We inspect embankments, orchards and solar parks, and our crews now carry the instrument frames by hand.
We need a radio-controlled tracked robot chassis to carry them; we will run and repair the machines ourselves.

1. Volume is 150 a year, at a cost aim of 6,500 euros each.
2. Payload is 50 kg. Its centre of mass lies over the frame's middle bolts, up to 100 mm above the surface that it is bolted to.
3. Our frames take M6 screws in three pairs along the machine: 154 mm apart; then 194 mm apart, 179 mm further on; then 232 mm apart, another 226 mm on. A mast base takes four M6 on an 88 mm circle, two of them on the centreline, centred 124 mm from the middle pair towards the widest.
4. The load surface is at most 300 mm above ground. The machine passes 650 mm gates and is no longer than 850 mm.
5. Empty mass is at most 55 kg, so that two people can lift it.
6. It works three hours fully loaded at 4 km/h on the level, reaches 6 km/h, and turns on the spot.
7. Loaded, it climbs a 25 degree bank and stands there with the power off.
8. It rides over 20 mm stones under one track without hard shocks to the instruments, with 60 mm of clearance under the body when standing loaded.
9. Nominal ground pressure stays below 20 kPa, loaded.
10. It works outdoors in rain and splashed mud, without wading.
11. A stop button on the machine removes drive without software. Loss of the radio link stops it. Our handsets use 2.4 GHz and our chargers give 29.4 V, 8 A.
12. With the load off, the battery is changed in ten minutes. Our workshop replaces wear parts with hand tools and a small press.
13. The maker is a general engineering firm with machining, sheet metal, welding, printing and finishing, and outside suppliers for castings, mouldings, forgings, springs and electronics.

**Design reasoning**

**What 105 kg on a bank asks for**

At the limits, 55 kg of machine and 50 kg of load weigh 1,030 N. On 25 degrees the pull is 1,030 × sin 25° / 2 = 218 N a track. A 13-tooth sprocket on a 23 mm pitch has a pitch radius of 13 × 23 / 2π = 47.6 mm, so that takes 10.4 N m a side. Rolling drag, at about 7% of the weight, adds 1.6 N m: 12 N m in all.

Turning on the spot, with 0.7 grip, 384 mm of ground contact and tracks 454 mm apart, takes 0.7 × 1,030 × 384 / (4 × 454) = 152 N a track. That is 7.3 N m, or about 9 with drag. The bank governs.

**Fitting two drives into a narrow hull**

A 0.95 N m servo motor through 16:1 at 92% gives 14 N m rated. At 6,000 rpm the track runs 375 × 0.299 / 60 = 1.87 m/s, or 6.7 km/h. A spring-applied 0.9 N m brake on the motor holds 14.4 N m at the sprocket, against 10.4 needed.

The 650 mm gate decides the layout. Motor, brake and encoder are 135 mm long. Two in line across the hull take 270 of the 291 mm inside, which leaves 21 mm for both reducers. So each motor lies along its wall on a right-angle reducer 92 mm deep.

Track tension must not reach the reducer. The shaft runs in its own two 6004 bearings, 40 mm apart, in a housing that reaches inside the hollow sprocket. The track's middle is then 35 mm beyond the outer bearing. At 26 N m peak the pull is 546 N. With about 60 N of standing tension in each run, the outer bearing sees 666 × 75 / 40 = 1.25 kN, well within its static rating of about 5 kN.

| Choice | Taken | Alternative | Why it loses |
|---|---|---|---|
| Hull | Folded steel tub with lids | Welded tube frame with skins | More pieces, welding and seams to seal, against the cost aim |
| Drive | Motors along the walls | Motors across | No room for reducers |
| Wheels | Sprung arms | Fixed rollers | A 20 mm stone lifts the hull 20 mm |
| Load | Bolted through the hatch | Rack above the hull | Raises the load and still covers the opening |
| Plastic wheels | Turned | Moulded | Tools to pay off, and 12 mm solid discs sink |

**A load that stands on the lid**

The battery and electrics need a large opening, and the load needs the same area. The hatch's sheet therefore shouldn't carry the frame's weight in bending. At the middle pair, screws pass through 4 mm spacers into an aluminium bar across the opening. At the widest pair they enter welded steel seats. At the narrow pair, blind nuts in the hatch stand on a welded beam. A rail round the mast's nuts spreads its load to the bar and two more seats. Two knobs keep the hatch shut when no frame is fitted.

**Taking up stones**

Each side has four swing arms between two 3 mm plates. The axle rises 26 mm before the arm meets its rubber buffer. At droop the spring gives 60 + 13.8 × 3.54 = 109 N, at 57 mm from the pivot; the axle is 52 mm along from the pivot, so the wheel carries 120 N. The loaded average is 1,030 / 8 = 129 N, so nearly all the travel is left for bumps. Four posts and four pivot shafts a side carry the frame on M10 studs in a doubled wall.

**Keeping the track on**

The idler slides. Its spring is compressed from 77 to 53 mm at 7.2 N/mm, which is 173 N. Shared by two runs, and less slide friction, that leaves perhaps 60 N in each. A stiffer spring would load the bearings of idler and sprocket all the time, so a jack screw inside the spring is run up and locked instead; the drive then can't pull the idler in. Plain rims on the sprocket and the twin wheel discs run between the track's two rows of lugs and guide it.

**Power, stop and cables**

The charger fixes a 25.2 V lithium pack. At 25 Ah it holds 630 Wh; the estimated mean draw of 190 W uses 570 Wh in three hours. The stop's contact feeds the contactor, the brakes and the drivers' safe-torque-off inputs without software. Power cables follow the left wall and control cables the right, in clips. The steel hull blocks radio, so the antennas stand outside.

**Pieces for 150 machines a year**

| Pieces | Material | Process and what it asks |
|---|---|---|
| Tub, cross members; deck, end cover, hatch and their welded seats, beam, rail, rim end, lug | DC01, 1.5 and 2 mm | Laser, fold, weld, powder coat; inside radius of one thickness, clinched threads |
| Wall doublers, stay bracket, jack blocks | S235 | Laser; bracket folded, blocks tapped |
| Fenders, frame and inner plates | S355, 2 and 3 mm | Laser; fenders folded |
| Latch bar | 6061-T6, 10 mm | Laser, drill, tap |
| Panels, tray, battery clamps | 5052-H32 | Laser; tray and clamps folded |
| Swing arms with bosses | 6061-T6 | Laser and turning; welded, then reamed |
| Idler carriers | 6061-T6 | Milled |
| Bearing housings, hub washers | 6061-T6 | Turned |
| Posts, drive shafts, sprocket hubs | C45 | Turned; keyways cut |
| Pivot shafts, axles, pins, sleeves | Stainless 303 | Turned |
| Sprockets, wheel discs | Acetal | Turned; teeth milled |
| Gasket, battery pad | Foam | Laser-cut |
| Idler springs | Spring steel | Coiled |
| Control board | FR4 | Etched and placed |

The fenders are the lifting handles. Half of 55 kg at 134 mm from the wall is 36 N m on a 480 mm long, 2 mm fold: 113 MPa on average, and more near the hands, hence S355.

Tracks, motors, reducers, drivers, battery, bearings, bushes, arm springs, hinges and gas spring are bought.

**Building and repairing it**

1. Weld and coat the tub; screw in posts and pivot shafts.
2. Stack the inner plates, arms and outer plates from outside.
3. Fit the tray, gearmotors and bearing units, then the lids.
4. Fit sprockets, tracks and fenders, then battery and hatch.

With the track off, an outer wheel disc is drawn off after undoing one M6 screw. A track comes off after its fender, with the jack backed off.

**Check against the brief**

Three changes asked for below are still missing from the model that follows, and hold up its release: the longer ground contact, a larger battery, and plugs in the end cover.

| Need | Verdict |
|---|---|
| Cost 6,500 euros | Not costed; folded sheet, turned plastic and catalogue drives serve it |
| 50 kg payload | To be tested |
| Frame and mast bolts | Met: pairs 154, 194 and 232 mm apart, with 179 and 226 mm between them; mast on an 88 mm circle, 124 mm from the middle pair |
| Load surface 300 mm | Met: 240, handle top 266 |
| 650 × 850 mm | Met: 570 × 737 |
| 55 kg | To be weighed: estimates run from 45 to 51 |
| Three hours at 4 km/h | To be tested; only 10% of the pack is spare, less than ageing and cold can take, so a larger one has to be worked out |
| 6 km/h | Met by gearing: 6.7 |
| Turning on the spot | Met at 0.7 grip: 9 of 14 N m |
| 25 degree bank | Missed: drive and brake suffice, but the ground contact is too short for a sudden stop downhill; stability at rest to be tested |
| 20 mm stones | 26 mm of travel; ride to be tested |
| 60 mm clearance | Met: 70 empty, about 68 loaded |
| 20 kPa | Met: 1,030 N / (2 × 96 × 384 mm) = 14 |
| Rain and mud | To be tested, once plugs close the end cover's two open 5 mm holes; even then the hull keeps out splashes only |
| Stop and lost link | Stop met by its wiring; lost link to be tested |
| Handsets and chargers | Charger met: socket rated 30 V, 8 A; the receiver is 2.4 GHz, but the buyer must still name the handsets' protocol |
| Battery in ten minutes | To be tested: six hatch fasteners, four clamp screws |
| Workshop repair | To be tested: wheels and bushes need only hand tools and a press; the bearings sit on a low-strength retaining compound, as a stronger one may need heat, and both its hold and its pressing out cold are to be tested |

The hull leans on its springs, so the loaded machine is estimated to tip at 31 degrees with the idlers downhill, and at 34 with the sprockets downhill. That isn't enough: if the stop sets both brakes on the way down a 25 degree bank, they pull with 2 × 14.4 / 0.0476 = 605 N, and drag adds 2 × 1.6 / 0.0476 = 67 N. On 1,030 × cos 25° = 933 N of normal load, 0.7 grip passes on 653 N of that, which tips like a slope of 35 degrees. The road wheels must reach further out at both ends, chiefly toward the idlers, where the length limit leaves room. How far has to be worked out for such a stop, and it costs weight and turning torque.

These weak spots stay open:

- On the steepest banks the loose run of track may hang with about half a pitch of slack. Drive and brake act through the track, so whether it can jump teeth must be worked out and tested before release.
- The frame must come off before the hatch opens, and must clear the 26 mm handle and the 12 mm knobs between the middle bolts. We have to ask the buyer whether the frames do.
- The gas spring may be no stronger than 50 N, or shutting the hatch overloads its sheet; what force tolerance and a hot day add is still to be calculated.

design.py (build123d, millimetres) builds the pieces and their assembly, and ends with product, the parts list, where each made piece names the folder of its shop programs. Its other words: bodies: what moves as one, the first standing still; joins: how the copies of a body hold; joints: a tree, each at 0 in the pose drawn; stops: copies that meet at the end of a range; loops: pins that close a linkage; couples: gears, screws, belts and cables; rolls: how it runs on the floor; springs: their two ends; cables: drawn only; order: each copy with the way it comes from, and how far; show: about six seconds of the product at work; along: threaded on before the wire is fixed; bends: pressed aside as the other moves; carries: the load of its use; yearly: how many are made in a year; spec: the ratings, loads, sizes and flows of such a product; drives: what moves each axis; tools: tool points with their payload; tolerances: datums, sizes and fits that matter, by piece. Part 1 of 3:

FILE: design.py
"""Tracked robot chassis for a 50 kg payload. x runs across, y along (sprockets at -y), z up.
It drives either way; front, rear, right and left are as seen from before the sprocket end."""
from functools import cache
from math import acos, atan2, cos, degrees, dist, hypot, pi, radians, sin, tan

from build123d import *


SIDES = (1, -1)  # right, left
SKIN, TUB_T, PLATE_T, SLAB_T = 1.5, 2, 3, 10  # stock; each bend has an inside radius of one thickness
SEAM = 0.3  # gap at a folded corner
EDGE_BREAK = 0.3  # on the cut edges of the outer sheets: too large to tumble, they are brushed in the flat
CLEAR = {3: 3.4, 4: 4.5, 5: 5.5, 6: 6.6, 10: 10.6}
CLINCH = {4: (5.4, 7.9, 2), 6: (8.7, 11, 4)}  # shank, body, height
LEAD_IN, SLIP = 0.5, 0.04  # chamfer at a seat; play of a slip fit
GRIP, SEAT_PLAY = 0.01, 0.02  # a ball bearing is tight on its shaft, and slides into its housing on retaining compound
LOCATE, WELD_PLAY = 0.1, 0.2  # play of a laser-cut hole on a spigot that it locates, and of a piece that is welded in
THREAD_L = 12  # depth of a blind thread

# Hull
WALL_X, HULL_Y, FLOOR_Z, DECK_Z = 150.5, 355, 70, 222
LAP_PLAY = 0.3  # each side, for the powder coat and the scatter of the bends
HULL_X = WALL_X + LAP_PLAY + SKIN
NOSE_Y, NOSE_Z, CHIN_Y, CHIN_Z = 312, 216, 282, 102
LAP, END_LAP = 32, 18.5  # flanges of deck and cover over the tub
SPLIT_Y = -239  # seam between end cover and deck
RIM_X, RIM_FRONT, RIM_REAR = 135.5, -238, 242
DECK_SCREWS = [(-188 + 117 * k, 200) for k in range(5)]
COVER_SCREWS = [(-343, 204), (-343, 119), (-262, 204)]
END_HOLE_X, END_HOLE_Z, END_HOLE_D = 77.5, 158, 5
DOUBLER_X = WALL_X - TUB_T - PLATE_T  # inner face
MEMBER_YS, MEMBER_W, MEMBER_Z = (-194, 63, 193), 40, 92

# Fenders
FENDER_IN, FENDER_OUT, FENDER_Y, FENDER_Z, FENDER_T, SKIRT = 173, 285, 340, 212, 2, 30  # the empty robot is lifted by them
SKIRT_PITCH, SKIRT_HOLES, SKIRT_HOLE_Z = 116, 6, 199
SKIRT_TIP_R, LEDGE_R = 1, 2  # the corners that a hand meets
FENDER_FOOT_Y, FENDER_FOOT_Z = 240, 136
FENDER_SCREWS = [(y, 160) for y in (-192, -64, 64, 192)]

# Hatch
HATCH_X, HATCH_REAR, HATCH_Z, HATCH_LIP, HATCH_LIP_FRONT, LIP_RELIEF = 138.5, 246.5, 240, 6.5, -217, 2.5
HATCH_FRONT, UNDER_HATCH = RIM_FRONT - SKIN, HATCH_Z - SKIN
HINGE_X, HATCH_OPEN = 87.5, 100  # concealed hinges: it turns about its front top edge
HINGE_W, LEAF_T, LINK_R, LINK_W, LINK_ARC = 42, 4, 30, 6, 130
HINGE_PITCH, HINGE_WALL_Z = 29, 231
HINGE_TOP_HOLES = [(-HINGE_PITCH / 2, -227), (HINGE_PITCH / 2, -227), (HINGE_PITCH / 2, -213), (-HINGE_PITCH / 2, -213)]
HINGE_TOP_SCREWS = HINGE_TOP_HOLES[:3]
HANDLE_Y, HANDLE_PITCH, HANDLE_H, HANDLE_BAR = -45, 76, 26, 9
KNOB_POINTS, KNOB_D, KNOB_LOBES = [(s * 28, 0) for s in SIDES], 29, 7
PAYLOAD_POINTS = [(s * x, y) for x, y in ((97, 0), (116, 226)) for s in SIDES]
BEAM_Y = -179  # the front payload points
ACCESSORY_HOLES = [(s * x, y) for x, y in ((116, 82), (116, 190), (77, BEAM_Y)) for s in SIDES]
MAST_Y, MAST_PCD = 124, 88
PILOT_HOLES, PILOT_HOLE_D = [(60, 4), (60, 16)], 2.5
CAP_X, CAP_Y, CAP_HOLE, CAP_D = 84, 162, 28, 34
GASKET_T, GASKET_W, GASKET_SQUEEZE = 4, 7.5, 1.3
RIM_Z = UNDER_HATCH - GASKET_T + GASKET_SQUEEZE
SPACER_D, SPACER_SHANK, SPACER_BORE, SPACER_H = 12, 9.5, 7.4, 4  # under each knob and payload screw
BAR_HALF, BAR_W, BAR_SCREW_Y, BAR_THREAD, BAR_TOP = RIM_X - SKIN - LAP_PLAY, 40, 13, 13, UNDER_HATCH - SPACER_H
SEAT_W, SEAT_L, SEAT_H, RIM_END_DROP = 36, 30, 18, 14
BLIND_NUT_H, BLIND_NUT_THREAD, BEAM_W, BEAM_H = 10.5, 10, 28, 13
RAIL_HALF, RAIL_FROM, RAIL_TO, RAIL_H, RAIL_WINDOW, RAIL_WINDOW_YS = 66, -12, 232, 16, (96, 36), (44, 204)
RAIL_SEATS, RAIL_SEAT_Z = [(s * 56, PAYLOAD_POINTS[-1][1]) for s in SIDES], UNDER_HATCH - RAIL_H - 0.2
STAY_X, STAY_TOP, STAY_FOOT, STAY_SCREWS = 74, (-154, 222), (25, 185), [(68, s * 11) for s in SIDES]  # the gas spring's eyes
STAY_D, STAY_ROD_D, STAY_EYE_D, STAY_PIN_D, STAY_PIN_L, STAY_LUG_W = 15, 6, 14, 8, 16, 20
STAY_FACE = STAY_X + STAY_PIN_L / 2

# Panels, each about its own middle
PANEL_X, PANEL_Y, PANEL_L, PANEL_W, PANEL_Z = 71, 279, 136, 62, DECK_Z + PLATE_T
PANEL_SCREWS = [(x, y) for x in (-62, 62) for y in (-25, 25)]
PANEL_WINDOW = (110, 48)
ANTENNAS, SMA_D, SMA_NUT_H, ANTENNA_L = [(-38, 12), (-21, 12)], 6.35, 5, 125  # SMA, 1/4-36
SOCKET_AT, SOCKET_D = (-33, -9), 16
GAUGE_AT, GAUGE_CUT, GAUGE_GLASS = (18, 1), (59, 29), (48, 23)
STOP_AT, STOP_D, STOP_STROKE = (26, 0), 22, 4  # IEC 60947-5-1, 22.3 hole
ROCKER_AT, ROCKER_CUT = (-28, 0), (28, 22)

# Tracks
TRACK_X, TRACK_W, BAND, TREAD_H = 227, 96, 5, 5
TRACK_PITCH, TRACK_LINKS, LUG_L, LUG_H = 23, 67, 18, 7.5
SPROCKET, TEETH = (-296, 139), 13
SPROCKET_R = TRACK_PITCH * TEETH / (2 * pi) - BAND / 2
SPROCKET_W, TOOTH_W, ROOT_R, GAP_R, GAP_FLARE = 92, 17, 36.5, 4.5, 16
GUIDE_W, WAIST_D = 8, 72  # a plain rim inside each ring of teeth runs between the lugs
RECESS_D, RECESS, WEB, WEB_BORE, SPROCKET_PCD, LIMITER_D = 57, 22, 11, 28, 38, 7
WHEEL_D, IDLER_D, DISC_T, AXLE_D, AXLE_L = 70, 94, 12, 12, 58
WHEEL_Z, IDLER = TREAD_H + BAND + WHEEL_D / 2, (295, 132)
DISC_BORE, DISC_EDGE, DISC_PLAY = AXLE_D - 0.05, 1, 0.25
AXLE_SEAT_D, AXLE_COLLAR_D = AXLE_D + GRIP / 2, 15  # k5
WASHER_D, WASHER_T, WASHER_BORE, WASHER_PCD, WASHER_HOLE_D = 27, 2.5, 6.4, 19, 2.5

# Suspension; places at a station are measured from its pivot
STATION_PITCH = 128
ARM_AXLE, ARM_LEVER, POST_AT, BUFFER_AT = (-52, -39), (-35, 56), (-84, 32), (-72, 18)
PIVOTS = [(-152 + STATION_PITCH * k, WHEEL_Z - ARM_AXLE[1]) for k in range(4)]
BOSS_R, EYE_R, LEVER_R, LEVER_HOLE_D, BUFFER_D, BUFFER_W = 17, 21, 9, 6.2, 22, 12
FRAME_GAP, SLEEVE_D, SLEEVE_EDGE = 13, 14, 0.3
FRAME_HALF = FRAME_GAP / 2 + PLATE_T
POST_HEX, POST_HEX_L, POST_D, SPIGOT_D, POST_THREAD = 17, 20, 14, 10, 15
POST_L, PIVOT_L = TRACK_X - FRAME_HALF - WALL_X, TRACK_X + FRAME_GAP / 2 - WALL_X  # to the inner plate, to the outer one
SPIGOT_TO = PIVOT_L - 0.2  # the screw clamps both plates and the sleeve
STUD_D, STUD_L, STUD_SHANK, RELIEF_D, RELIEF_W, WELD_NUT = 10, 14, 3.5, 7.7, 2.5, (17, 17, 8.1)  # DIN 928
PIVOT_D, BUSH_D, BUSH_L, BUSH_FLANGE_D, BUSH_FLANGE, PIVOT_PLAY = 14, 16, 12, 22, 1, 0.2
PIVOT_BOSS_D, PIVOT_BOSS_L, BOSS_STEP = 24, 38, 1
PIVOT_BOSS_X = TRACK_X + FRAME_GAP / 2 - PIVOT_PLAY - BUSH_FLANGE  # its outer end
JOURNAL_D, JOURNAL_FROM = PIVOT_D - SLIP / 2, PIVOT_BOSS_X - PIVOT_BOSS_L - BUSH_FLANGE - PIVOT_PLAY - WALL_X
# 13.8 N/mm, 110 to 500 N; at the buffer 700 MPa in the coils and 770 in the loops
SPRING_X, SPRING_D, SPRING_WIRE, SPRING_COILS, SPRING_LOOP, SPRING_CONE = 199, 34, 4, 4.5, 10.5, 7
SPRING_CONE_TURNS, SPRING_TENSION = 2.6, 60  # close-wound, with this initial tension in N
SPRING_FREE = (SPRING_COILS + 1) * SPRING_WIRE + 2 * (SPRING_CONE + SPRING_LOOP + SPRING_WIRE)  # over the loops
ANCHOR_AT, EAR_R, EAR_ROOT = (-87, 54), 9, (-52, 38)
PIN_D, PIN_SHANK, PIN_GROOVE, GROOVE_R, PIN_TAPER, PIN_TIP, TOMMY_D, TOMMY_AT = 16, 10, 8.5, 2.5, (17, 5), 8, 3, 5  # lengths from the groove
PIN_HOOK, ANCHOR_HOOK = TRACK_X - SLAB_T / 2 - SPRING_X, TRACK_X - FRAME_HALF - SPRING_X
FRAME_TOP = PIVOTS[0][1] + ARM_LEVER[1] - PIN_D / 2  # the spring pins land here at full droop
ARCH_Z, LOBE, NOSE_LOW, NOSE_R = 90, 8, 106, 38
WHEEL_BEARING_D, WHEEL_BEARING_W, WHEEL_BEARING_FLANGE, WHEEL_RING_D = 24, 6, 1.5, 15.8  # F6901
WHEEL_BOSS_D, WHEEL_BOSS_L, WHEEL_SEAT_D = 30, 28, WHEEL_BEARING_D + SEAT_PLAY
WHEEL_FLANGE_X = WHEEL_BOSS_L / 2 + 0.1  # the axle's collar spaces the bearings, so that the boss doesn't preload them
AXLE_COLLAR = WHEEL_FLANGE_X + WHEEL_BEARING_FLANGE - WHEEL_BEARING_W
DISC_L = AXLE_L / 2 - WHEEL_FLANGE_X - WHEEL_BEARING_FLANGE - DISC_PLAY

# Tensioner. A spring of 7.2 N/mm pushes the idler out with 170 N, and takes up what the end arms let go: about 60 N in the track,
# empty or laden. With the robot lifted, the jack screw is run up to its anvil and locked, so that the drive can't pull the idler in
CARRIER_L, CARRIER_H, CARRIER_T, CARRIER_TONGUE, CARRIER_EDGE, TAKE_UP = 32, 40, FRAME_GAP - 0.5, 32, 0.8, (-8, 12)
HORN_FROM, HORN_TO, HORN_TOP, HORN_ROOT_R, ANVIL_H = 22, 30, 33, 4.5, 4
JACK_Y, JACK_Z, JACK_L, JACK_BLOCK_T, JACK_TAB, TAB_PLAY, COLLAR_L = 260, 159, 70, 8, 12, 0.6, 5
JACK_BLOCK_H, SLIDE_PLAY, TAIL_TO, TAIL_H, TONGUE_RELIEF = 26, 0.5, 47, 10, 0.5  # the carrier's tail slides under the jack block
TAIL_TOP = JACK_Z - IDLER[1] - (JACK_BLOCK_H + SLIDE_PLAY) / 2
CARRIER_TAIL = [(-CARRIER_L / 2, TAIL_TOP), (-TAIL_TO, TAIL_TOP), (-TAIL_TO, TAIL_TOP - TAIL_H), (-CARRIER_L / 2, TAIL_TOP - TAIL_H)]
JACK_EDGE = JACK_Y - JACK_BLOCK_T / 2 - COLLAR_L  # of the frame: head and jam nut stand clear of it, for their spanners
IDLER_SPRING_D, IDLER_SPRING_WIRE, IDLER_SPRING_COILS, IDLER_SPRING_FREE = 12, 1.9, 18, 77
IDLER_SPRING_FROM, IDLER_SPRING_TO = JACK_Y + JACK_BLOCK_T / 2, IDLER[0] + HORN_FROM
NOSE_AT, NOSE_TIES = (IDLER[0] + sum(TAKE_UP) / 2, IDLER[1]), [(268, 105), (306, 105)]

# Drive, as distances from the middle of the hull
SHAFT_D, SHAFT_TAIL_D, SHAFT_COLLAR_D, SHAFT_FROM, SHAFT_TAIL_TO = 20, 18, 25, 104, 143
BEARING_D, BEARING_W, BEARING_XS = 42, 12, (146, 186)  # 6004
BEARING_SEAT_D = BEARING_D + SEAT_PLAY
HOUSING_D, HOUSING_FROM, HOUSING_TO, FLANGE_D, FLANGE_T, HOUSING_PCD = 52, 142.5, 206.5, 80, 8, 66
CIRCLIP_D, CIRCLIP_T, CIRCLIP_GROOVE = 44.5, 1.75, 2  # DIN 472
SEAL_D, SEAL_W, SEAL_LIP_D = 37, 7, 35  # DIN 3760
SEAL_SLEEVE_FROM = BEARING_XS[1] + BEARING_W
HUB_D, HUB_FROM, HUB_TO = RECESS_D - 0.1, 212, TRACK_X + SPROCKET_W / 2 - RECESS - WEB
SHAFT_TO, SHAFT_THREAD, END_WASHER = HUB_TO - 0.5, 15, (23, 8.4, 4)  # DIN 6340
KEY_W, KEY_L, KEY_DEPTH, KEYWAY_DEPTH, KEY_XS, KEY_ANGLE = 6, 20, 3.5, 2.8, (122, 226), 45  # DIN 6885 A
KEY_SEAT_W = KEY_W - 0.02  # P9
MOTOR_SIZE, MOTOR_X, MOTOR_FACE, MOTOR_L, MOTOR_PCD, MOTOR_SHAFT_D, RATIO = 80, 94, 78, 85, 90, 14, 16
BRAKE_L, ENCODER_L = 32, 18
SET_SCREW_L, OUTPUT_SCREW_X, INPUT_SCREW_DEPTH, ACCESS_D = 6, 136, 20, 7

# Equipment tray
TRAY_X, TRAY_FROM, TRAY_TO, TRAY_Z, TRAY_LIP = 130, -250, 272, MEMBER_Z + TUB_T, 16
MEMBER_HOLES = (50, 110)
TRAY_SCREWS = [(s * MEMBER_HOLES[hole], y) for hole, y in zip((0, 1, 1), MEMBER_YS) for s in SIDES]
CLAMP_SCREWS = [(s * MEMBER_HOLES[0], y) for y in MEMBER_YS[1:] for s in SIDES]
BATTERY, BATTERY_Y, PAD_T, PAD_SQUEEZE = (254, 100, 100), (MEMBER_YS[1] + MEMBER_YS[2]) / 2, 6, 2
BATTERY_Z, PAD_RIM = TRAY_Z + PAD_T - PAD_SQUEEZE, 12
CLAMP_W, CLAMP_FOOT, CLAMP_LIP = 30, 8, 18
DRIVER, DRIVER_X, DRIVER_Y, DRIVER_SCREWS = (118, 76, 33), 64, -12, [(-54, -25), (54, 25)]
CONTACTOR_AT, FUSE_AT, FOOT_SCREWS = (-62, 240), (45, 240), [(-32, 0), (32, 0)]
BOARD, BOARD_Y, BOARD_T, STANDOFF_L = (80, 100), -155, 1.6, 8
BOARD_HOLES = [(x, y) for x in (-35, 35) for y in (-45, 45)]
BOARD_Z = MEMBER_Z + STANDOFF_L
BOARD_PLUGS = {"contactor": (-18, 42), "stop": (0, 42), "supply": (18, 42), "right brake": (33, 26), "left brake": (-33, 26),
               "right driver": (33, -14), "left driver": (-33, -14), "receiver": (12, -42), "gauge": (-16, -42)}
SUPPLY_PITCH = 3.96  # JST VH
REGULATOR, REGULATOR_Y, REGULATOR_FOOT = (150, 60, 16), -65, 15  # on the floor, which cools its resistor
REGULATOR_STUDS = [(s * 68, -s * 20) for s in SIDES]
RECEIVER, RECEIVER_Y = (46, 26, 14), -232
BATTERY_SOCKET, POWER_SOCKET_AT, CHARGE_SOCKET_AT = (30, 16, 6), (0, 25), (-100, 0)
LANE_X, CLIPS, CHARGE_CLIPS = 139, [(156, 160), (100, 160)], [(-10, 190), (-130, 190)]  # cables pass between battery and walls

BOTTOM = (Align.CENTER, Align.CENTER, Align.MIN)
TOP = (Align.CENTER, Align.CENTER, Align.MAX)


def at_stations(offset):
    return [(y + offset[0], z + offset[1]) for y, z in PIVOTS]


def polar(r, angle):
    return r * cos(radians(angle)), r * sin(radians(angle))


AXLES = at_stations(ARM_AXLE) + [IDLER]
POSTS, ANCHORS, LEVERS = at_stations(POST_AT), at_stations(ANCHOR_AT), at_stations(ARM_LEVER)
TIES = at_stations(BUFFER_AT) + NOSE_TIES
MAST_HOLES = [(x, MAST_Y + y) for x, y in (polar(MAST_PCD / 2, 90 * k) for k in range(4))]
HOUSING_HOLES = [polar(HOUSING_PCD / 2, 45 + 90 * k) for k in range(4)]
SPROCKET_HOLES = [polar(SPROCKET_PCD / 2, 90 * k) for k in range(4)]
WASHER_HOLES = [polar(WASHER_PCD / 2, 60 + 180 * k) for k in range(2)]
HUB_HOLES = [polar(SPROCKET_PCD / 2, 90 * k - KEY_ANGLE) for k in range(4)]
MOTOR_HOLES = [polar(MOTOR_PCD / 2, 45 + 90 * k) for k in range(4)]
DRIVE_SCREWS = [(SPROCKET[0] + y, SPROCKET[1] + z) for y, z in HOUSING_HOLES]
MEMBER_NUTS = [(s * x, 0) for x in MEMBER_HOLES for s in SIDES]
SPRING_L = dist(ANCHOR_AT, ARM_LEVER) + PIN_GROOVE + 2 * SPRING_WIRE  # over the loops
STAY_L = dist(STAY_TOP, STAY_FOOT)
STAY_STROKE = (Vector(STAY_TOP) - (HATCH_FRONT, HATCH_Z)).rotate(Axis.Z, HATCH_OPEN).sub(Vector(STAY_FOOT) - (HATCH_FRONT, HATCH_Z)).length - STAY_L
TRAY_NUTS = ([(s * DRIVER_X + x, DRIVER_Y + y) for s in SIDES for x, y in DRIVER_SCREWS]
             + [(at[0] + x, at[1] + y) for at in (CONTACTOR_AT, FUSE_AT) for x, y in FOOT_SCREWS])


def bump_angle():
    """How far an arm swings until its eye meets the buffer."""
    a, b, c = hypot(*ARM_AXLE), hypot(*BUFFER_AT), EYE_R + BUFFER_D / 2
    apart = atan2(-ARM_AXLE[1], -ARM_AXLE[0]) + atan2(BUFFER_AT[1], -BUFFER_AT[0])
    return round(degrees(apart - acos((a * a + b * b - c * c) / (2 * a * b))), 1)


# ---------------------------------------------------------------- features

def outline(points, plane=Plane.XY, radius=0):
    with BuildSketch(plane) as sketch:
        with BuildLine():
            FilletPolyline(*points, radius=radius, close=True) if radius else Polyline(*points, close=True)
        make_face()
    return sketch.sketch


def belt_line(circles):
    """A closed line drawn taut round circles (x, y, r), given anticlockwise."""
    pairs = list(zip(circles, circles[1:] + circles[:1]))
    normals = [degrees(atan2(b[1] - a[1], b[0] - a[0]) - acos((a[2] - b[2]) / dist(a[:2], b[:2]))) for a, b in pairs]
    with BuildLine() as line:
        for k, (a, b) in enumerate(pairs):
            arc = CenterArc(a[:2], a[2], normals[k - 1], (normals[k] - normals[k - 1]) % 360)
            Line(arc @ 1, Vector(b[:2]) + Vector(polar(b[2], normals[k])))
    return line.wire()


def belt_face(circles):
    return Face(belt_line(circles))


def section(points, t, plane):
    """The section of folded sheet whose middle line has these corners."""
    with BuildSketch(plane) as sketch:
        with BuildLine():
            FilletPolyline(*points, radius=1.5 * t)
        trace(line_width=t)
    return sketch.sketch


def flats(points, t):
    """The straight runs of such a section, as pairs of ends."""
    corners = [Vector(p) for p in points]
    ways = [(b - a).normalized() for a, b in zip(corners, corners[1:])]
    setbacks = [0] + [1.5 * t * tan(radians(u.get_angle(v)) / 2) for u, v in zip(ways, ways[1:])] + [0]
    return [(corners[k] + way * setbacks[k], corners[k + 1] - way * setbacks[k + 1]) for k, way in enumerate(ways)]


def bend(start, end, out, inside, t, angle=90, leg=0, wider=0):
    """Folds the sheet's edge from start to end: it runs on along out, turns toward inside, and ends in a plain leg.
    The leg may be wider at each side than its bend, to close a corner."""
    start, end, out, inside = Vector(start), Vector(end), Vector(out).normalized(), Vector(inside).normalized()
    along = out.cross(inside)
    plane, axis = Plane((start + end) / 2, x_dir=along, z_dir=out), Axis(start + inside * 1.5 * t, along)
    revolve(plane * Face.make_rect((end - start).length, t), axis, angle)
    if leg:
        root = (plane * Face.make_rect((end - start).length + 2 * wider, t)).rotate(axis, angle)
        extrude(root, leg, dir=out * cos(radians(angle)) + inside * sin(radians(angle)))


def cut_holes(plane, spots, d, depth):
    """Round holes from a plane, to a depth on both of its sides."""
    with BuildSketch(plane) as sketch:
        with Locations(*spots):
            Circle(d / 2)
    extrude(sketch.sketch, depth, both=True, mode=Mode.SUBTRACT)


def break_edges(part, size):
    """Bevels the outline and windows of a folded sheet, round its bends too; a size of 0 leaves them as the laser cuts them.
    A wedge is run along each edge, since a chamfer can't end in the point where two bends meet."""
    if not size:
        return
    solid, faces_at, wedges, air = part.solid(), {}, [], size / 10
    for face in solid.faces():
        for edge in face.edges():
            faces_at.setdefault(edge, []).append(face)
    for edge, faces in faces_at.items():
        if edge.is_closed or len(faces) < 2 or edge.length < 2 * SKIN:
            continue
        a, b = (face.normal_at(edge @ 0.5) for face in faces)
        if abs(a.dot(b)) > 0.3 or solid.is_inside(edge @ 0.5 + (a - b) * air):  # not square, or hollow
            continue
        start, (a, b) = edge @ 0, (face.normal_at(edge @ 0) for face in faces)
        wedge = Face(Wire.make_polygon([start - a * (size + air) + b * air, start + (a + b) * air, start - b * (size + air) + a * air]))
        if edge.geom_type == GeomType.LINE:
            wedges.append(Solid.extrude(wedge, edge @ 1 - start))
        else:
            wedges.append(Solid.revolve(wedge, degrees(edge.length / edge.radius), Axis(edge.arc_center, (start - edge.arc_center).cross(edge % 0))))
    add(wedges, mode=Mode.SUBTRACT)


def turned(profile):
    """A body of revolution about z from its half section (r, z)."""
    revolve(outline(profile, Plane.XZ), Axis.Z)


def blind_thread(d, depth, z, way, at=(0, 0)):
    """A tapped hole from the face at z, going along way."""
    with Locations((*at, z)):
        Cylinder(d / 2, depth, align=BOTTOM if way > 0 else TOP, mode=Mode.SUBTRACT)


def ring(outside, bore, height, edge=0):
    with BuildPart() as part:
        Cylinder(outside / 2, height, align=BOTTOM)
        Hole(bore / 2)
        if edge:
            chamfer(part.edges().filter_by(GeomType.CIRCLE), edge)
    return part.part


# ---------------------------------------------------------------- hull

NOSE_SLOPE = (DECK_Z - NOSE_Z) / (HULL_Y - NOSE_Y)


def under_nose(y):
    """The height that a side wall may reach below the deck's bend."""
    return DECK_Z - 2 * SKIN - 2 * SEAM - NOSE_SLOPE * max(abs(y) - NOSE_Y, 0)


@cache
def make_tub(edge_break=EDGE_BREAK):
    t, half = TUB_T, WALL_X - 2 * TUB_T
    wall_end, chin = HULL_Y - 2 * SKIN - SEAM, atan2(CHIN_Z - FLOOR_Z, HULL_Y - CHIN_Y)
    foot_z, mid_z = FLOOR_Z + 2 * t, FLOOR_Z + t / 2
    wall = [(CHIN_Y + 2 * t / tan(chin), foot_z), (wall_end, FLOOR_Z + (wall_end - CHIN_Y) * tan(chin)),
            (wall_end, under_nose(wall_end)), (NOSE_Y, under_nose(NOSE_Y))]
    with BuildPart() as part:
        with Locations((0, 0, mid_z)):
            Box(2 * half, 2 * CHIN_Y, t)
        for s in SIDES:
            bend((s * half, -CHIN_Y, mid_z), (s * half, CHIN_Y, mid_z), (s, 0, 0), (0, 0, 1), t)
            extrude(outline(wall + [(-y, z) for y, z in wall[::-1]], Plane.YZ.offset(s * (WALL_X - t / 2))), t / 2, both=True)
            bend((-half, s * CHIN_Y, mid_z), (half, s * CHIN_Y, mid_z), (0, s, 0), (0, 0, 1), t, degrees(chin),
                 (HULL_Y - SKIN - SEAM - CHIN_Y - 2 * t * sin(chin)) / cos(chin), t - SEAM)
        cut_holes(Plane.YZ, DECK_SCREWS + COVER_SCREWS + FENDER_SCREWS, CLINCH[6][0], HULL_X)
        drive_holes(HULL_X, CLEAR[STUD_D])
        cut_holes(Plane.XY.offset(mid_z), [(x, REGULATOR_Y + y) for x, y in REGULATOR_STUDS], 4, t)
        break_edges(part, edge_break)
    return part.part


def drive_holes(depth, post_d):
    cut_holes(Plane.YZ, PIVOTS + POSTS, post_d, depth)
    cut_holes(Plane.YZ, DRIVE_SCREWS, CLEAR[6], depth)
    cut_holes(Plane.YZ, [SPROCKET], HOUSING_D + 1, depth)


@cache
def make_wall_doubler():
    """Its holes locate the posts and pivot shafts by their shanks."""
    y, z = SPROCKET
    half, low, high, end = FLANGE_D / 2 - 1, FLOOR_Z + 2 * TUB_T + 0.5, POSTS[-1][1] + 12, PIVOTS[-1][0] + 14
    with BuildPart() as part:
        extrude(outline([(-CHIN_Y, low), (end, low), (end, high), (y + half + 20, high), (y + half, z + half), (y - half, z + half),
                         (y - half, z - half)], Plane.YZ, 4), PLATE_T / 2, both=True)
        drive_holes(PLATE_T, STUD_D + LOCATE)
    return part.part


@cache
def make_cross_member():
    half, foot, top = (MEMBER_W - TUB_T) / 2, FLOOR_Z + TUB_T, MEMBER_Z - TUB_T / 2
    with BuildPart() as part:
        extrude(section([(-half, foot), (-half, top), (half, top), (half, foot)], TUB_T, Plane.YZ), DOUBLER_X - WELD_PLAY, both=True)
        cut_holes(Plane.XY.offset(top), MEMBER_NUTS, CLINCH[4][0], TUB_T)
    return part.part


def hood(way, start):
    """Top, nose and end face of the hull from y = start toward the end at way * y, with the flanges that lap the tub."""
    half, mid_z, lap_z = HULL_X - 2 * SKIN, DECK_Z - SKIN / 2, DECK_Z - LAP
    line = [(start, mid_z), (way * NOSE_Y, mid_z), (way * (HULL_Y - SKIN / 2), NOSE_Z - SKIN / 2), (way * (HULL_Y - SKIN / 2), CHIN_Z)]
    extrude(section(line, SKIN, Plane.YZ), half, both=True)
    top, nose, face = flats(line, SKIN)
    slope = (nose[1] - nose[0]).normalized()
    down = Vector(way * slope.Y, -way * slope.X)
    root = [p + down * 1.5 * SKIN for p in nose]
    lap_y, face_y = way * (HULL_Y - END_LAP), way * (HULL_Y - 2 * SKIN)
    nose_end = root[0] + slope * ((lap_y - way * SEAM - root[0].X) / slope.X)
    mitre = root[0].X + way * SEAM
    legs = [[(top[0].X, lap_z), (top[1].X - way * SEAM, lap_z), (top[1].X - way * SEAM, mid_z - 1.5 * SKIN), (top[0].X, mid_z - 1.5 * SKIN)],
            [root[0] + slope * 2 * SEAM, nose_end, (nose_end.X, lap_z), (mitre + way * SEAM, lap_z)],
            [(face_y, under_nose(face_y) - SKIN), (lap_y, under_nose(face_y) - SKIN), (lap_y, CHIN_Z), (face_y, CHIN_Z)]]
    for s in SIDES:
        for (a, b), inside, leg in zip((top, nose, face), ((0, -1), (down.X, down.Y), (-way, 0)), legs):
            bend((s * half, a.X, a.Y), (s * half, b.X, b.Y), (s, 0, 0), (0, *inside), SKIN)
            extrude(outline(leg, Plane.YZ.offset(s * (HULL_X - SKIN / 2))), SKIN / 2, both=True)
    centre = (way * PANEL_X, way * PANEL_Y)
    with BuildSketch(Plane.XY.offset(mid_z)) as window:
        with Locations(centre):
            RectangleRounded(*PANEL_WINDOW, 4)
    extrude(window.sketch, SKIN, both=True, mode=Mode.SUBTRACT)
    cut_holes(Plane.XY.offset(mid_z), [(centre[0] + x, centre[1] + y) for x, y in PANEL_SCREWS], CLINCH[4][0], SKIN)


@cache
def make_deck(edge_break=EDGE_BREAK):
    mid_z, edge, start = DECK_Z - SKIN / 2, RIM_X + SKIN, RIM_FRONT + SKIN + SEAM
    with BuildPart() as part:
        hood(1, SPLIT_Y + SEAM)
        with Locations((0, RIM_REAR + SKIN, mid_z)):
            Box(2 * edge, 2 * HULL_Y, 2 * SKIN, align=(Align.CENTER, Align.MAX, Align.CENTER), mode=Mode.SUBTRACT)
            Box(2 * edge + 2, SKIN, 2 * SKIN, align=(Align.CENTER, Align.MAX, Align.CENTER), mode=Mode.SUBTRACT)  # bend relief
        for s in SIDES:
            bend((s * edge, start, mid_z), (s * edge, RIM_REAR, mid_z), (-s, 0, 0), (0, 0, 1), SKIN, leg=RIM_Z - DECK_Z - SKIN)
        cut_holes(Plane.YZ, DECK_SCREWS, CLEAR[6], HULL_X + 1)
        cut_holes(Plane.YZ, [(s * BAR_SCREW_Y, BAR_TOP - SLAB_T / 2) for s in SIDES], CLEAR[4], HULL_X)
        break_edges(part, edge_break)
    return part.part


@cache
def make_rim_end():
    """Closes the rim, and runs on under the deck from wall to wall as a beam for the payload."""
    under, ear = DECK_Z - SKIN - RIM_Z, WALL_X - TUB_T - 1
    half = [(RIM_X, 0), (RIM_X, under), (ear, under), (ear, under - RIM_END_DROP)]
    with BuildPart() as part:
        extrude(outline(half + [(-x, z) for x, z in half[::-1]], Plane.XZ), SKIN, dir=(0, 1, 0))
    return part.part


@cache
def make_payload_seat():
    """Carries a rear payload point, as the latch bar carries the middle ones, or a leg of the mast rail. Origin under the point."""
    t, back = TUB_T, RIM_REAR - PAYLOAD_POINTS[-1][1]
    with BuildPart() as part:
        extrude(section([(back - SEAT_L, -t / 2), (back - t / 2, -t / 2), (back - t / 2, -SEAT_H)], t, Plane.YZ), SEAT_W / 2, both=True)
        Hole(CLINCH[6][0] / 2)
    return part.part


@cache
def make_payload_beam():
    """Spans the rim under the blind nuts of the front payload points. Origin on its top."""
    t, half = TUB_T, (BEAM_W - TUB_T) / 2
    with BuildPart() as part:
        extrude(section([(-half, -BEAM_H), (-half, -t / 2), (half, -t / 2), (half, -BEAM_H)], t, Plane.YZ), RIM_X - SKIN - WELD_PLAY, both=True)
    return part.part


@cache
def make_end_cover(edge_break=EDGE_BREAK):
    mid_z, start = DECK_Z - SKIN / 2, RIM_FRONT - SKIN
    with BuildPart() as part:
        hood(-1, start)
        bend((-RIM_X, start, mid_z), (RIM_X, start, mid_z), (0, 1, 0), (0, 0, 1), SKIN, leg=RIM_Z - DECK_Z - SKIN)
        cut_holes(Plane.XZ.offset(-RIM_FRONT), [(s * HINGE_X + u * HINGE_PITCH / 2, HINGE_WALL_Z) for s in SIDES for u in SIDES], CLEAR[4], 2 * SKIN)
        cut_holes(Plane.XZ.offset(HULL_Y), [(s * END_HOLE_X, END_HOLE_Z) for s in SIDES], END_HOLE_D, 2 * SKIN)
        cut_holes(Plane.YZ, COVER_SCREWS, CLEAR[6], HULL_X + 1)
        break_edges(part, edge_break)
    return part.part


@cache
def make_fender(edge_break=EDGE_BREAK):
    t, mid_z, hem_z = FENDER_T, FENDER_Z - FENDER_T / 2, FENDER_Z - SKIRT
    inner, outer, top_y = FENDER_IN + 2 * t, FENDER_OUT - 2 * t, FENDER_Y - 2 * t * tan(pi / 8)
    root_z, ledge_z = FENDER_Z - 2 * t, hem_z + t / 2

    def skirt(x, low, reach):
        corners = [(FENDER_Y + 2 * t, root_z), (reach, FENDER_Z + FENDER_Y - reach), (reach, low)]
        corners = corners[:2] if corners[1][1] <= low else corners
        extrude(outline(corners + [(-y, z) for y, z in corners[::-1]], Plane.YZ.offset(x)), t / 2, both=True)

    with BuildPart() as part:
        with Locations(((inner + outer) / 2, 0, mid_z)):
            Box(outer - inner, 2 * top_y, t)
        for s in SIDES:
            bend((inner, s * top_y, mid_z), (outer, s * top_y, mid_z), (0, s, 0), (0, 0, -1), t, 45, SKIRT / sin(pi / 4) - 2 * t, t - SEAM)
        bend((outer, -top_y, mid_z), (outer, top_y, mid_z), (1, 0, 0), (0, 0, -1), t)
        skirt(FENDER_OUT - t / 2, hem_z, FENDER_Y + SKIRT)
        fillet([part.edges().filter_by(Axis.X).sort_by(Axis.Y)[k] for k in (0, -1)], SKIRT_TIP_R)
        bend((inner, -top_y, mid_z), (inner, top_y, mid_z), (-1, 0, 0), (0, 0, -1), t)
        skirt(FENDER_IN + t / 2, hem_z + 2 * t, HULL_Y)
        bend((FENDER_IN + t / 2, -HULL_Y, hem_z + 2 * t), (FENDER_IN + t / 2, HULL_Y, hem_z + 2 * t), (0, 0, -1), (-1, 0, 0), t,
             leg=FENDER_IN - WALL_X - 3 * t)
        bend((WALL_X + 2 * t, -FENDER_FOOT_Y, ledge_z), (WALL_X + 2 * t, FENDER_FOOT_Y, ledge_z), (-1, 0, 0), (0, 0, -1), t,
             leg=hem_z - t - FENDER_FOOT_Z)
        fillet([edge for edge in part.edges().filter_by(Axis.Z) if abs(edge.center().Y) > FENDER_Y and edge.center().X < FENDER_IN - 3 * t], LEDGE_R)
        cut_holes(Plane.YZ.offset(WALL_X), FENDER_SCREWS, CLEAR[6], 2 * t)
        cut_holes(Plane.YZ.offset(FENDER_OUT), [(SKIRT_PITCH * (k - (SKIRT_HOLES - 1) / 2), SKIRT_HOLE_Z) for k in range(SKIRT_HOLES)], CLEAR[4], 2 * t)
        break_edges(part, edge_break)
        if edge_break:  # the holes in the skirt stay open
            chamfer([edge for edge in part.edges() if edge.is_closed and edge.center().X > outer], edge_break)
    return part.part


# ---------------------------------------------------------------- hatch and panels

@cache
def make_hatch(edge_break=EDGE_BREAK):
    t, mid_z = SKIN, HATCH_Z - SKIN / 2
    half, rear, top = HATCH_X - 2 * t, HATCH_REAR - 2 * t, Plane.XY.offset(mid_z)
    with BuildPart() as part:
        with BuildSketch(top):
            with Locations((0, (HATCH_FRONT + rear) / 2)):
                Rectangle(2 * half, rear - HATCH_FRONT)
            with Locations([(s * half, HATCH_LIP_FRONT - LIP_RELIEF / 2) for s in SIDES]):
                Rectangle(2 * t, LIP_RELIEF, mode=Mode.SUBTRACT)
        extrude(amount=t / 2, both=True)
        for s in SIDES:
            bend((s * half, HATCH_LIP_FRONT, mid_z), (s * half, rear, mid_z), (s, 0, 0), (0, 0, -1), t, leg=HATCH_LIP - 2 * t)
        bend((-half, rear, mid_z), (half, rear, mid_z), (0, 1, 0), (0, 0, -1), t, leg=HATCH_LIP - 2 * t)
        cut_holes(top, [(s * HINGE_X + x, y) for s in SIDES for x, y in HINGE_TOP_HOLES], CLEAR[4], t)
        cut_holes(top, [(s * HANDLE_PITCH / 2, HANDLE_Y) for s in SIDES], CLEAR[4], t)
        cut_holes(top, ACCESSORY_HOLES + MAST_HOLES, CLINCH[6][0], t)
        cut_holes(top, PILOT_HOLES, PILOT_HOLE_D, t)
        cut_holes(top, PAYLOAD_POINTS + KNOB_POINTS, SPACER_SHANK, t)
        cut_holes(top, [(s * CAP_X, CAP_Y) for s in SIDES], CAP_HOLE, t)
        break_edges(part, edge_break)
    return part.part


@cache
def make_mast_rail():
    """A channel under the mast's nuts, from the knobs' spacers to its two seats. Origin under the hatch."""
    t, half, legs_from = SKIN, RAIL_HALF - 2 * SKIN, BAR_W / 2 + 4
    with BuildPart() as part:
        with BuildSketch():
            with Locations((0, (RAIL_FROM + RAIL_TO) / 2)):
                Rectangle(2 * half, RAIL_TO - RAIL_FROM)
            with Locations([(0, y) for y in RAIL_WINDOW_YS]):
                RectangleRounded(*RAIL_WINDOW, 8, mode=Mode.SUBTRACT)
            with Locations(KNOB_POINTS + MAST_HOLES):
                Circle(SPACER_D / 2 + 0.5, mode=Mode.SUBTRACT)
        extrude(amount=-t)
        for s in SIDES:
            bend((s * half, legs_from, -t / 2), (s * half, RAIL_TO, -t / 2), (s, 0, 0), (0, 0, -1), t, leg=RAIL_H - 2 * t)
    return part.part


@cache
def make_hatch_gasket():
    """One closed frame, over all four sides of the rim."""
    front, rear = HATCH_FRONT + LEAD_IN, RIM_REAR + SKIN + LEAD_IN
    with BuildPart() as part:
        with BuildSketch():
            with Locations((0, (front + rear) / 2)):
                Rectangle(2 * (RIM_X + LEAD_IN), rear - front)
            offset(amount=-GASKET_W, mode=Mode.SUBTRACT)
        extrude(amount=GASKET_T)
    return part.part


@cache
def make_stay_lug():
    """Hangs from the hatch, and holds the gas spring's upper eye. Origin on the pin's shoulder."""
    t, top = TUB_T, UNDER_HATCH - STAY_TOP[1] - TUB_T / 2
    with BuildPart() as part:
        extrude(section([(t / 2, -STAY_LUG_W / 2), (t / 2, top), (STAY_LUG_W, top)], t, Plane.XZ), STAY_LUG_W / 2, both=True)
        cut_holes(Plane.YZ, [(0, 0)], CLEAR[6], t)
    return part.part


@cache
def make_stay_bracket():
    """Hangs from the latch bar, and holds the gas spring's lower eye."""
    t, half, top, (y, z), rim = PLATE_T, BAR_W / 2 - 2, BAR_TOP - SLAB_T, STAY_FOOT, 9
    line = [(STAY_SCREWS[0][0] - rim, top - t / 2), (STAY_FACE + t / 2, top - t / 2), (STAY_FACE + t / 2, z - 2 * rim)]
    leg = [(-half, top + rim), (-half, top - 4 * t), (y - rim, z - rim), (y + rim, z - rim), (y + rim, z + rim), (half, top - 4 * t), (half, top + rim)]
    with BuildPart() as part:
        extrude(section(line, t, Plane.XZ), BAR_W, both=True)
        extrude(outline(leg, Plane.YZ, 4), RIM_X, both=True, mode=Mode.INTERSECT)
        cut_holes(Plane.XY.offset(top), STAY_SCREWS, CLEAR[4], t)
        cut_holes(Plane.YZ.offset(STAY_FACE), [STAY_FOOT], CLEAR[6], t)
    return part.part


@cache
def make_latch_bar():
    with BuildPart() as part:
        Box(2 * BAR_HALF, BAR_W, SLAB_T)
        cut_holes(Plane.XY, PAYLOAD_POINTS[:2] + KNOB_POINTS, 6, SLAB_T)
        cut_holes(Plane.XY, STAY_SCREWS, 4, SLAB_T)
        for s in SIDES:
            cut_holes(Plane.YZ.offset(s * BAR_HALF), [(u * BAR_SCREW_Y, 0) for u in SIDES], 4, BAR_THREAD)
    return part.part


def panel(round_holes, window_at, window):
    with BuildPart() as part:
        with BuildSketch():
            RectangleRounded(PANEL_L, PANEL_W, 4)
            with Locations(window_at):
                Rectangle(*window, mode=Mode.SUBTRACT)
        extrude(amount=PLATE_T)
        for spots, d in [(PANEL_SCREWS, CLEAR[4]), *round_holes]:
            cut_holes(Plane.XY, spots, d, PLATE_T)
    return part.part


@cache
def make_radio_panel():
    return panel([(ANTENNAS, 6.5), ([SOCKET_AT], SOCKET_D + 0.3)], GAUGE_AT, GAUGE_CUT)


@cache
def make_switch_panel():
    return panel([([STOP_AT], STOP_D + 0.3)], ROCKER_AT, ROCKER_CUT)


# ---------------------------------------------------------------- track frame

def nose_line(start, end):
    """The idler's end of both frame plates, from a point on the lower edge round to one on the top edge."""
    (y, z), last = NOSE_AT, PIVOTS[-1][0]
    with BuildLine() as line:
        Polyline(start, (JACK_EDGE, start[1]), (JACK_Y, z - NOSE_R), (y, z - NOSE_R))
        ThreePointArc((y, z - NOSE_R), (y + NOSE_R, z), (y, z + NOSE_R))
        Polyline((y, z + NOSE_R), (JACK_EDGE, z + NOSE_R), (JACK_EDGE, FRAME_TOP + 10), (last - 7, FRAME_TOP), end)
    return line.line


def tensioner_slots():
    with BuildSketch() as sketch:
        with Locations(NOSE_AT):
            RectangleRounded(CARRIER_L + TAKE_UP[1] - TAKE_UP[0], CARRIER_TONGUE + SLIDE_PLAY, 0.5)
        with Locations((JACK_Y, JACK_Z)):
            Rectangle(JACK_BLOCK_T + TAB_PLAY, JACK_TAB + TAB_PLAY)
    return sketch.sketch


@cache
def make_frame_plate(edge_break=EDGE_BREAK):
    (first, pivot_z), last = PIVOTS[0], PIVOTS[-1][0]
    lobe_z, tail = pivot_z - LOBE, first + POST_AT[0] - 12
    # windows: the straight corners, then the point that the arched sill runs through
    windows = [([(-198, 96), (-198, 120), (-130, 120), (-122, 104), (-131, 92)], (-165, 102)),
               ([(-83, 113), (-83, 120), (-9, 120), (-2, 104), (-17, 92)], (-50, 110)),
               ([(62, 110), (62, 119), (103, 119), (110, 104), (99, 92)], (80, 103)),
               ([(166, 109), (166, 114), (178, 117), (192, 113), (202, 106)], (184, 109))]
    with BuildPart() as part:
        with BuildSketch():
            with BuildLine():
                ThreePointArc((tail, ARCH_Z - 2), (first - STATION_PITCH / 2, ARCH_Z), (first - 5, lobe_z))
                for pivot, _ in PIVOTS:
                    RadiusArc((pivot - 5, lobe_z), (pivot + 5, lobe_z), -12)
                    if pivot < last:
                        ThreePointArc((pivot + 5, lobe_z), (pivot + STATION_PITCH / 2, ARCH_Z), (pivot + STATION_PITCH - 5, lobe_z))
                Polyline((last + 5, lobe_z), (last + 12, pivot_z - 2), (last, NOSE_LOW))
                add(nose_line((last, NOSE_LOW), (tail + 8, FRAME_TOP)))
                Polyline((tail + 8, FRAME_TOP), (tail, FRAME_TOP - 8), (tail, ARCH_Z - 2))
            make_face()
            for corners, sill in windows:
                with BuildLine():
                    Polyline(*corners)
                    ThreePointArc(corners[-1], sill, corners[0])
                make_face(mode=Mode.SUBTRACT)
            add(tensioner_slots(), mode=Mode.SUBTRACT)
            with Locations(PIVOTS + POSTS + TIES):
                Circle(CLEAR[6] / 2, mode=Mode.SUBTRACT)
            with Locations((-49, 126), (85, 126)):
                Circle(2, mode=Mode.SUBTRACT)
        extrude(amount=PLATE_T / 2, both=True)
        if edge_break:
            chamfer([edge for face in part.faces().filter_by(Plane.XY) for edge in face.edges() if not edge.is_closed], edge_break)
    return part.part


@cache
def make_inner_plate():
    """A rail above the pivot bosses, with an ear for each spring's anchor and a lobe for each buffer."""
    start, low = POSTS[0][0], PIVOTS[0][1] + BOSS_R + 2
    station = belt_face([(*ANCHOR_AT, EAR_R), (*POST_AT, 12), (*BUFFER_AT, 10), (*EAR_ROOT, 8)])
    with BuildPart() as part:
        with BuildSketch():
            with BuildLine():
                add(nose_line((start + 10, low), (start, FRAME_TOP)))
                Line((start, FRAME_TOP), (start + 10, low))
            make_face()
            with Locations(PIVOTS):
                add(station)
            add(tensioner_slots(), mode=Mode.SUBTRACT)
        extrude(amount=PLATE_T / 2, both=True)
        for spots, d in ((POSTS, SPIGOT_D + LOCATE), (TIES, CLINCH[6][0]), (ANCHORS, CLEAR[6])):
            cut_holes(Plane.XY, spots, d, PLATE_T)
    return part.part


def post(hex_length, steps):
    """Hexagon bar with an M10 stud below z = 0; steps: the (diameter, end) of each round length above the hexagon."""
    c, r, relief, flat, corner = LEAD_IN, STUD_D / 2, RELIEF_D / 2, POST_HEX / 2 - LEAD_IN, POST_HEX / 2 + 3 * LEAD_IN
    profile = [(0, -STUD_L), (r - 1, -STUD_L), (r, 1 - STUD_L), (r, -STUD_SHANK - RELIEF_W), (relief, -STUD_SHANK - RELIEF_W), (relief, -STUD_SHANK),
               (r, -STUD_SHANK), (r, 0), (flat, 0), (corner, 1), (corner, hex_length - 1), (flat, hex_length)]
    for d, end in steps:
        profile += [(d / 2, profile[-1][1]), (d / 2, end - c), (d / 2 - c, end)]
    length = steps[-1][1]
    with BuildPart() as part:
        turned(profile + [(0, length)])
        with BuildSketch():
            RegularPolygon(POST_HEX / 2, 6, major_radius=False)
        extrude(amount=length, both=True, mode=Mode.INTERSECT)
        blind_thread(6, POST_THREAD, length, -1)
    return part.part

POST_STEPS, PIVOT_STEPS = [(POST_D, POST_L), (SPIGOT_D - SLIP, SPIGOT_TO)], [(JOURNAL_D, PIVOT_L)]


@cache
def make_frame_post():
    return post(POST_HEX_L, POST_STEPS)


@cache
def make_pivot_shaft():
    return post(JOURNAL_FROM, PIVOT_STEPS)


@cache
def make_frame_sleeve():
    return ring(SLEEVE_D, SPIGOT_D + LOCATE, FRAME_GAP, SLEEVE_EDGE)


@cache
def make_swing_arm():
    with BuildPart() as part:
        with BuildSketch() as sketch:
            add(belt_face([(0, 0, BOSS_R), (*ARM_AXLE, EYE_R)]))
            add(belt_face([(0, 0, BOSS_R), (*ARM_LEVER, LEVER_R)]))
            fillet(sketch.vertices().sort_by_distance((-BOSS_R - 8, 2, 0))[0], 12)
        extrude(amount=SLAB_T / 2, both=True)
        for spot, d in (((0, 0), PIVOT_BOSS_D + WELD_PLAY), (ARM_AXLE, WHEEL_BOSS_D + WELD_PLAY), (ARM_LEVER, LEVER_HOLE_D)):
            cut_holes(Plane.XY, [spot], d, SLAB_T)
    return part.part


def boss(d, bore, length, shoulder):
    """Goes through the arm from inboard as far as its shoulder, and is welded there; z = 0 on its outer end."""
    r, big, hole, c = d / 2, d / 2 + BOSS_STEP, bore / 2, LEAD_IN
    with BuildPart() as part:
        turned([(hole + c, 0), (r - c, 0), (r, c), (r, shoulder), (big, shoulder), (big, length - c), (big - c, length), (hole + c, length),
                (hole, length - c), (hole, c)])
    return part.part


PIVOT_BOSS = (PIVOT_BOSS_D, BUSH_D, PIVOT_BOSS_L, PIVOT_BOSS_X - TRACK_X + SLAB_T / 2)
WHEEL_BOSS = (WHEEL_BOSS_D, WHEEL_SEAT_D, WHEEL_BOSS_L, (WHEEL_BOSS_L + SLAB_T) / 2)


@cache
def make_pivot_boss():
    return boss(*PIVOT_BOSS)


@cache
def make_wheel_boss():
    return boss(*WHEEL_BOSS)


def hook_pin(hook):
    """A pin with a round groove for a spring's loop at z = hook, and a hole for a tommy bar to hold it against its screw."""
    r, shank, c, length = PIN_D / 2, PIN_SHANK / 2, LEAD_IN, hook + PIN_TIP
    with BuildPart() as part:
        turned([(0, 0), (r - c, 0), (r, c), (r, hook - PIN_TAPER[0]), (shank, hook - PIN_TAPER[1]), (shank, length - 1), (shank - 1, length), (0, length)])
        with Locations((0, 0, hook)):
            Torus(PIN_GROOVE / 2 + GROOVE_R, GROOVE_R, mode=Mode.SUBTRACT)
        cut_holes(Plane.XZ, [(0, hook + TOMMY_AT)], TOMMY_D, PIN_D)
        blind_thread(6, THREAD_L, 0, 1)
    return part.part


@cache
def make_spring_pin():
    return hook_pin(PIN_HOOK)


@cache
def make_anchor_pin():
    return hook_pin(ANCHOR_HOOK)


@cache
def make_idler_spring():
    return ring(IDLER_SPRING_D, IDLER_SPRING_D - 2 * IDLER_SPRING_WIRE, IDLER_SPRING_TO - IDLER_SPRING_FROM)


@cache
def make_axle():
    with BuildPart() as part:
        Cylinder(AXLE_SEAT_D / 2, AXLE_L)
        chamfer(part.edges().filter_by(GeomType.CIRCLE), LEAD_IN)
        Cylinder(AXLE_COLLAR_D / 2, 2 * AXLE_COLLAR)
        for s in SIDES:
            blind_thread(6, THREAD_L, s * AXLE_L / 2, -s)
    return part.part


def disc(d):
    """A wheel disc, z = 0 on its outer face. It is pressed on the axle, between its washer and the bearing's inner ring."""
    r, c, bore, nose = d / 2, DISC_EDGE, DISC_BORE / 2, WHEEL_RING_D / 2
    with BuildPart() as part:
        turned([(bore, 0), (r - c, 0), (r, -c), (r, c - DISC_T), (r - c, -DISC_T), (nose, -DISC_T), (nose, -DISC_L), (bore + LEAD_IN, -DISC_L),
                (bore, LEAD_IN - DISC_L)])
    return part.part


@cache
def make_road_wheel():
    return disc(WHEEL_D)


@cache
def make_idler_wheel():
    return disc(IDLER_D)


@cache
def make_hub_washer():
    with BuildPart() as part:
        Cylinder(WASHER_D / 2, WASHER_T, align=BOTTOM)
        chamfer(part.edges().sort_by(Axis.Z)[-1], LEAD_IN)
        Hole(WASHER_BORE / 2)
        cut_holes(Plane.XY, WASHER_HOLES, WASHER_HOLE_D, WASHER_T)
    return part.part


@cache
def make_idler_carrier():
    """Its tongues slide in the plates' slots; the horn takes the spring and the jack's anvil.
    These push above the axle: the tail keeps it from cocking, and the tongues' tops are relieved so that the tail bears first."""
    x, y, tongue = CARRIER_L / 2, CARRIER_H / 2, CARRIER_TONGUE / 2
    with BuildPart() as part:
        with BuildSketch() as body:
            add(outline([(-x, -y), (x + 1, -y), (HORN_TO, 0), (HORN_TO, HORN_TOP - 3), (HORN_TO - 3, HORN_TOP), (HORN_FROM, HORN_TOP),
                         (HORN_FROM, tongue + 1), (x - 4, tongue + 1), (0, y), (-x, y), *CARRIER_TAIL]))
            for corner in ((HORN_FROM, tongue + 1), (x - 4, tongue + 1), CARRIER_TAIL[0], CARRIER_TAIL[-1]):
                fillet(body.vertices().sort_by_distance((*corner, 0))[0], HORN_ROOT_R)
        extrude(amount=CARRIER_T / 2, both=True)
        with BuildSketch() as tongues:
            with Locations((0, -TONGUE_RELIEF / 2)):
                Rectangle(CARRIER_L, CARRIER_TONGUE - TONGUE_RELIEF)
            chamfer(tongues.vertices(), CARRIER_EDGE)
        extrude(amount=WHEEL_BOSS_L / 2, both=True)
        Hole(WHEEL_SEAT_D / 2)
        cut_holes(Plane.YZ.offset(HORN_TO), [(JACK_Z - IDLER[1], 0)], 4, HORN_TO - HORN_FROM)
    return part.part


@cache
def make_jack_block():
    with BuildPart() as part:
        with BuildSketch():
            Rectangle(FRAME_GAP - TAB_PLAY, JACK_BLOCK_H)
            Rectangle(2 * FRAME_HALF - 0.4, JACK_TAB)
        extrude(amount=JACK_BLOCK_T / 2, both=True)
        Hole(3)
    return part.part


# ---------------------------------------------------------------- drive; z is the distance from the middle of the hull

@cache
def make_bearing_housing():
    r, seat, c, rim = HOUSING_D / 2, BEARING_SEAT_D / 2, LEAD_IN, WALL_X + FLANGE_T
    groove, seal = BEARING_XS[0] - CIRCLIP_GROOVE, HOUSING_TO - SEAL_W
    with BuildPart() as part:
        turned([(seat + c, HOUSING_FROM), (r - c, HOUSING_FROM), (r, HOUSING_FROM + c), (r, WALL_X), (FLANGE_D / 2 - c, WALL_X),
                (FLANGE_D / 2, WALL_X + c), (FLANGE_D / 2, rim - c), (FLANGE_D / 2 - c, rim), (r, rim), (r, HOUSING_TO - c), (r - c, HOUSING_TO),
                (SEAL_D / 2 + c, HOUSING_TO), (SEAL_D / 2, HOUSING_TO - c), (SEAL_D / 2, seal), (SEAL_LIP_D / 2, seal),
                (SEAL_LIP_D / 2, SEAL_SLEEVE_FROM), (seat, SEAL_SLEEVE_FROM), (seat, BEARING_XS[0]), (CIRCLIP_D / 2, BEARING_XS[0]),
                (CIRCLIP_D / 2, groove), (seat, groove), (seat, HOUSING_FROM + c)])
        cut_holes(Plane.XY.offset(WALL_X), HOUSING_HOLES, CLEAR[6], FLANGE_T)
    return part.part


KEY_SEATS = [(KEY_XS[0], SHAFT_TAIL_D / 2 - KEY_DEPTH), (KEY_XS[1], SHAFT_D / 2 - KEY_DEPTH)]


def key_plane(z, floor):
    return Plane((floor, 0, z), x_dir=(0, 0, 1), z_dir=(1, 0, 0))


@cache
def make_drive_shaft():
    r, tail, collar, c = (SHAFT_D + GRIP) / 2, (SHAFT_TAIL_D - SLIP) / 2, SHAFT_COLLAR_D / 2, LEAD_IN
    end, inner, outer = (SHAFT_D - SLIP) / 2, BEARING_XS[0] + BEARING_W, BEARING_XS[1]
    with BuildPart() as part:
        turned([(0, SHAFT_FROM), (tail - 1, SHAFT_FROM), (tail, SHAFT_FROM + 1), (tail, SHAFT_TAIL_TO), (r - c, SHAFT_TAIL_TO), (r, SHAFT_TAIL_TO + c),
                (r, inner), (collar, inner), (collar, outer), (r, outer), (r, SEAL_SLEEVE_FROM), (end, SEAL_SLEEVE_FROM + c),
                (end, SHAFT_TO - c), (end - c, SHAFT_TO), (0, SHAFT_TO)])
        for z, floor in KEY_SEATS:
            with BuildSketch(key_plane(z, floor)):
                SlotOverall(KEY_L, KEY_SEAT_W)
            extrude(amount=KEY_W, mode=Mode.SUBTRACT)
        blind_thread(8, SHAFT_THREAD, SHAFT_TO, -1)
    return part.part


@cache
def make_seal_sleeve():
    return ring(SHAFT_COLLAR_D, SHAFT_D, HUB_FROM - SEAL_SLEEVE_FROM, LEAD_IN)


def keyway(shaft_d):
    Box(shaft_d / 2 + KEYWAY_DEPTH, KEY_W, 4 * HULL_X, align=(Align.MIN, Align.CENTER, Align.CENTER), mode=Mode.SUBTRACT)


@cache
def make_sprocket_hub():
    with BuildPart() as part:
        add(ring(HUB_D, SHAFT_D, HUB_TO - HUB_FROM, LEAD_IN))
        keyway(SHAFT_D)
        for spot in HUB_HOLES:
            blind_thread(5, THREAD_L, HUB_TO - HUB_FROM, -1, spot)
    return part.part


@cache
def tooth_gap():
    """One gap of the sprocket, on the -x side."""
    centre, flank = Vector(-ROOT_R - GAP_R, 0), Vector(polar(10, 180 - GAP_FLARE))
    root = centre + Vector(polar(GAP_R, 90 - GAP_FLARE))
    with BuildSketch() as sketch:
        with BuildLine():
            Polyline(root, root + flank, ((root + flank).X, -(root + flank).Y), (root.X, -root.Y))
            ThreePointArc((root.X, -root.Y), (-ROOT_R, 0), root)
        make_face()
    return sketch.sketch


@cache
def make_sprocket():
    half, floor, recess, waist = SPROCKET_W / 2, SPROCKET_W / 2 - RECESS, RECESS_D / 2, SPROCKET_W / 2 - TOOTH_W - GUIDE_W
    with BuildPart() as part:
        turned([(recess + 1, -half), (SPROCKET_R, -half), (SPROCKET_R, -waist), (WAIST_D / 2, -waist), (WAIST_D / 2, waist), (SPROCKET_R, waist),
                (SPROCKET_R, half), (recess, half), (recess, floor), (WEB_BORE / 2, floor), (WEB_BORE / 2, floor - WEB),
                (recess, floor - WEB), (recess, 1 - half)])
        with BuildSketch(Plane.XY.offset(-half), Plane.XY.offset(half - TOOTH_W)):
            with PolarLocations(0, TEETH):
                add(tooth_gap())
        extrude(amount=TOOTH_W, dir=(0, 0, 1), mode=Mode.SUBTRACT)
        cut_holes(Plane.XY.offset(floor), SPROCKET_HOLES, LIMITER_D, WEB)
    return part.part


def track_line(offset):
    """The track's path, offset outward from its inner face."""
    wheels = [(*SPROCKET, SPROCKET_R), (*AXLES[0], WHEEL_D / 2), (*AXLES[3], WHEEL_D / 2), (*IDLER, IDLER_D / 2)]
    return belt_line([(y, z, r + offset) for y, z, r in wheels])
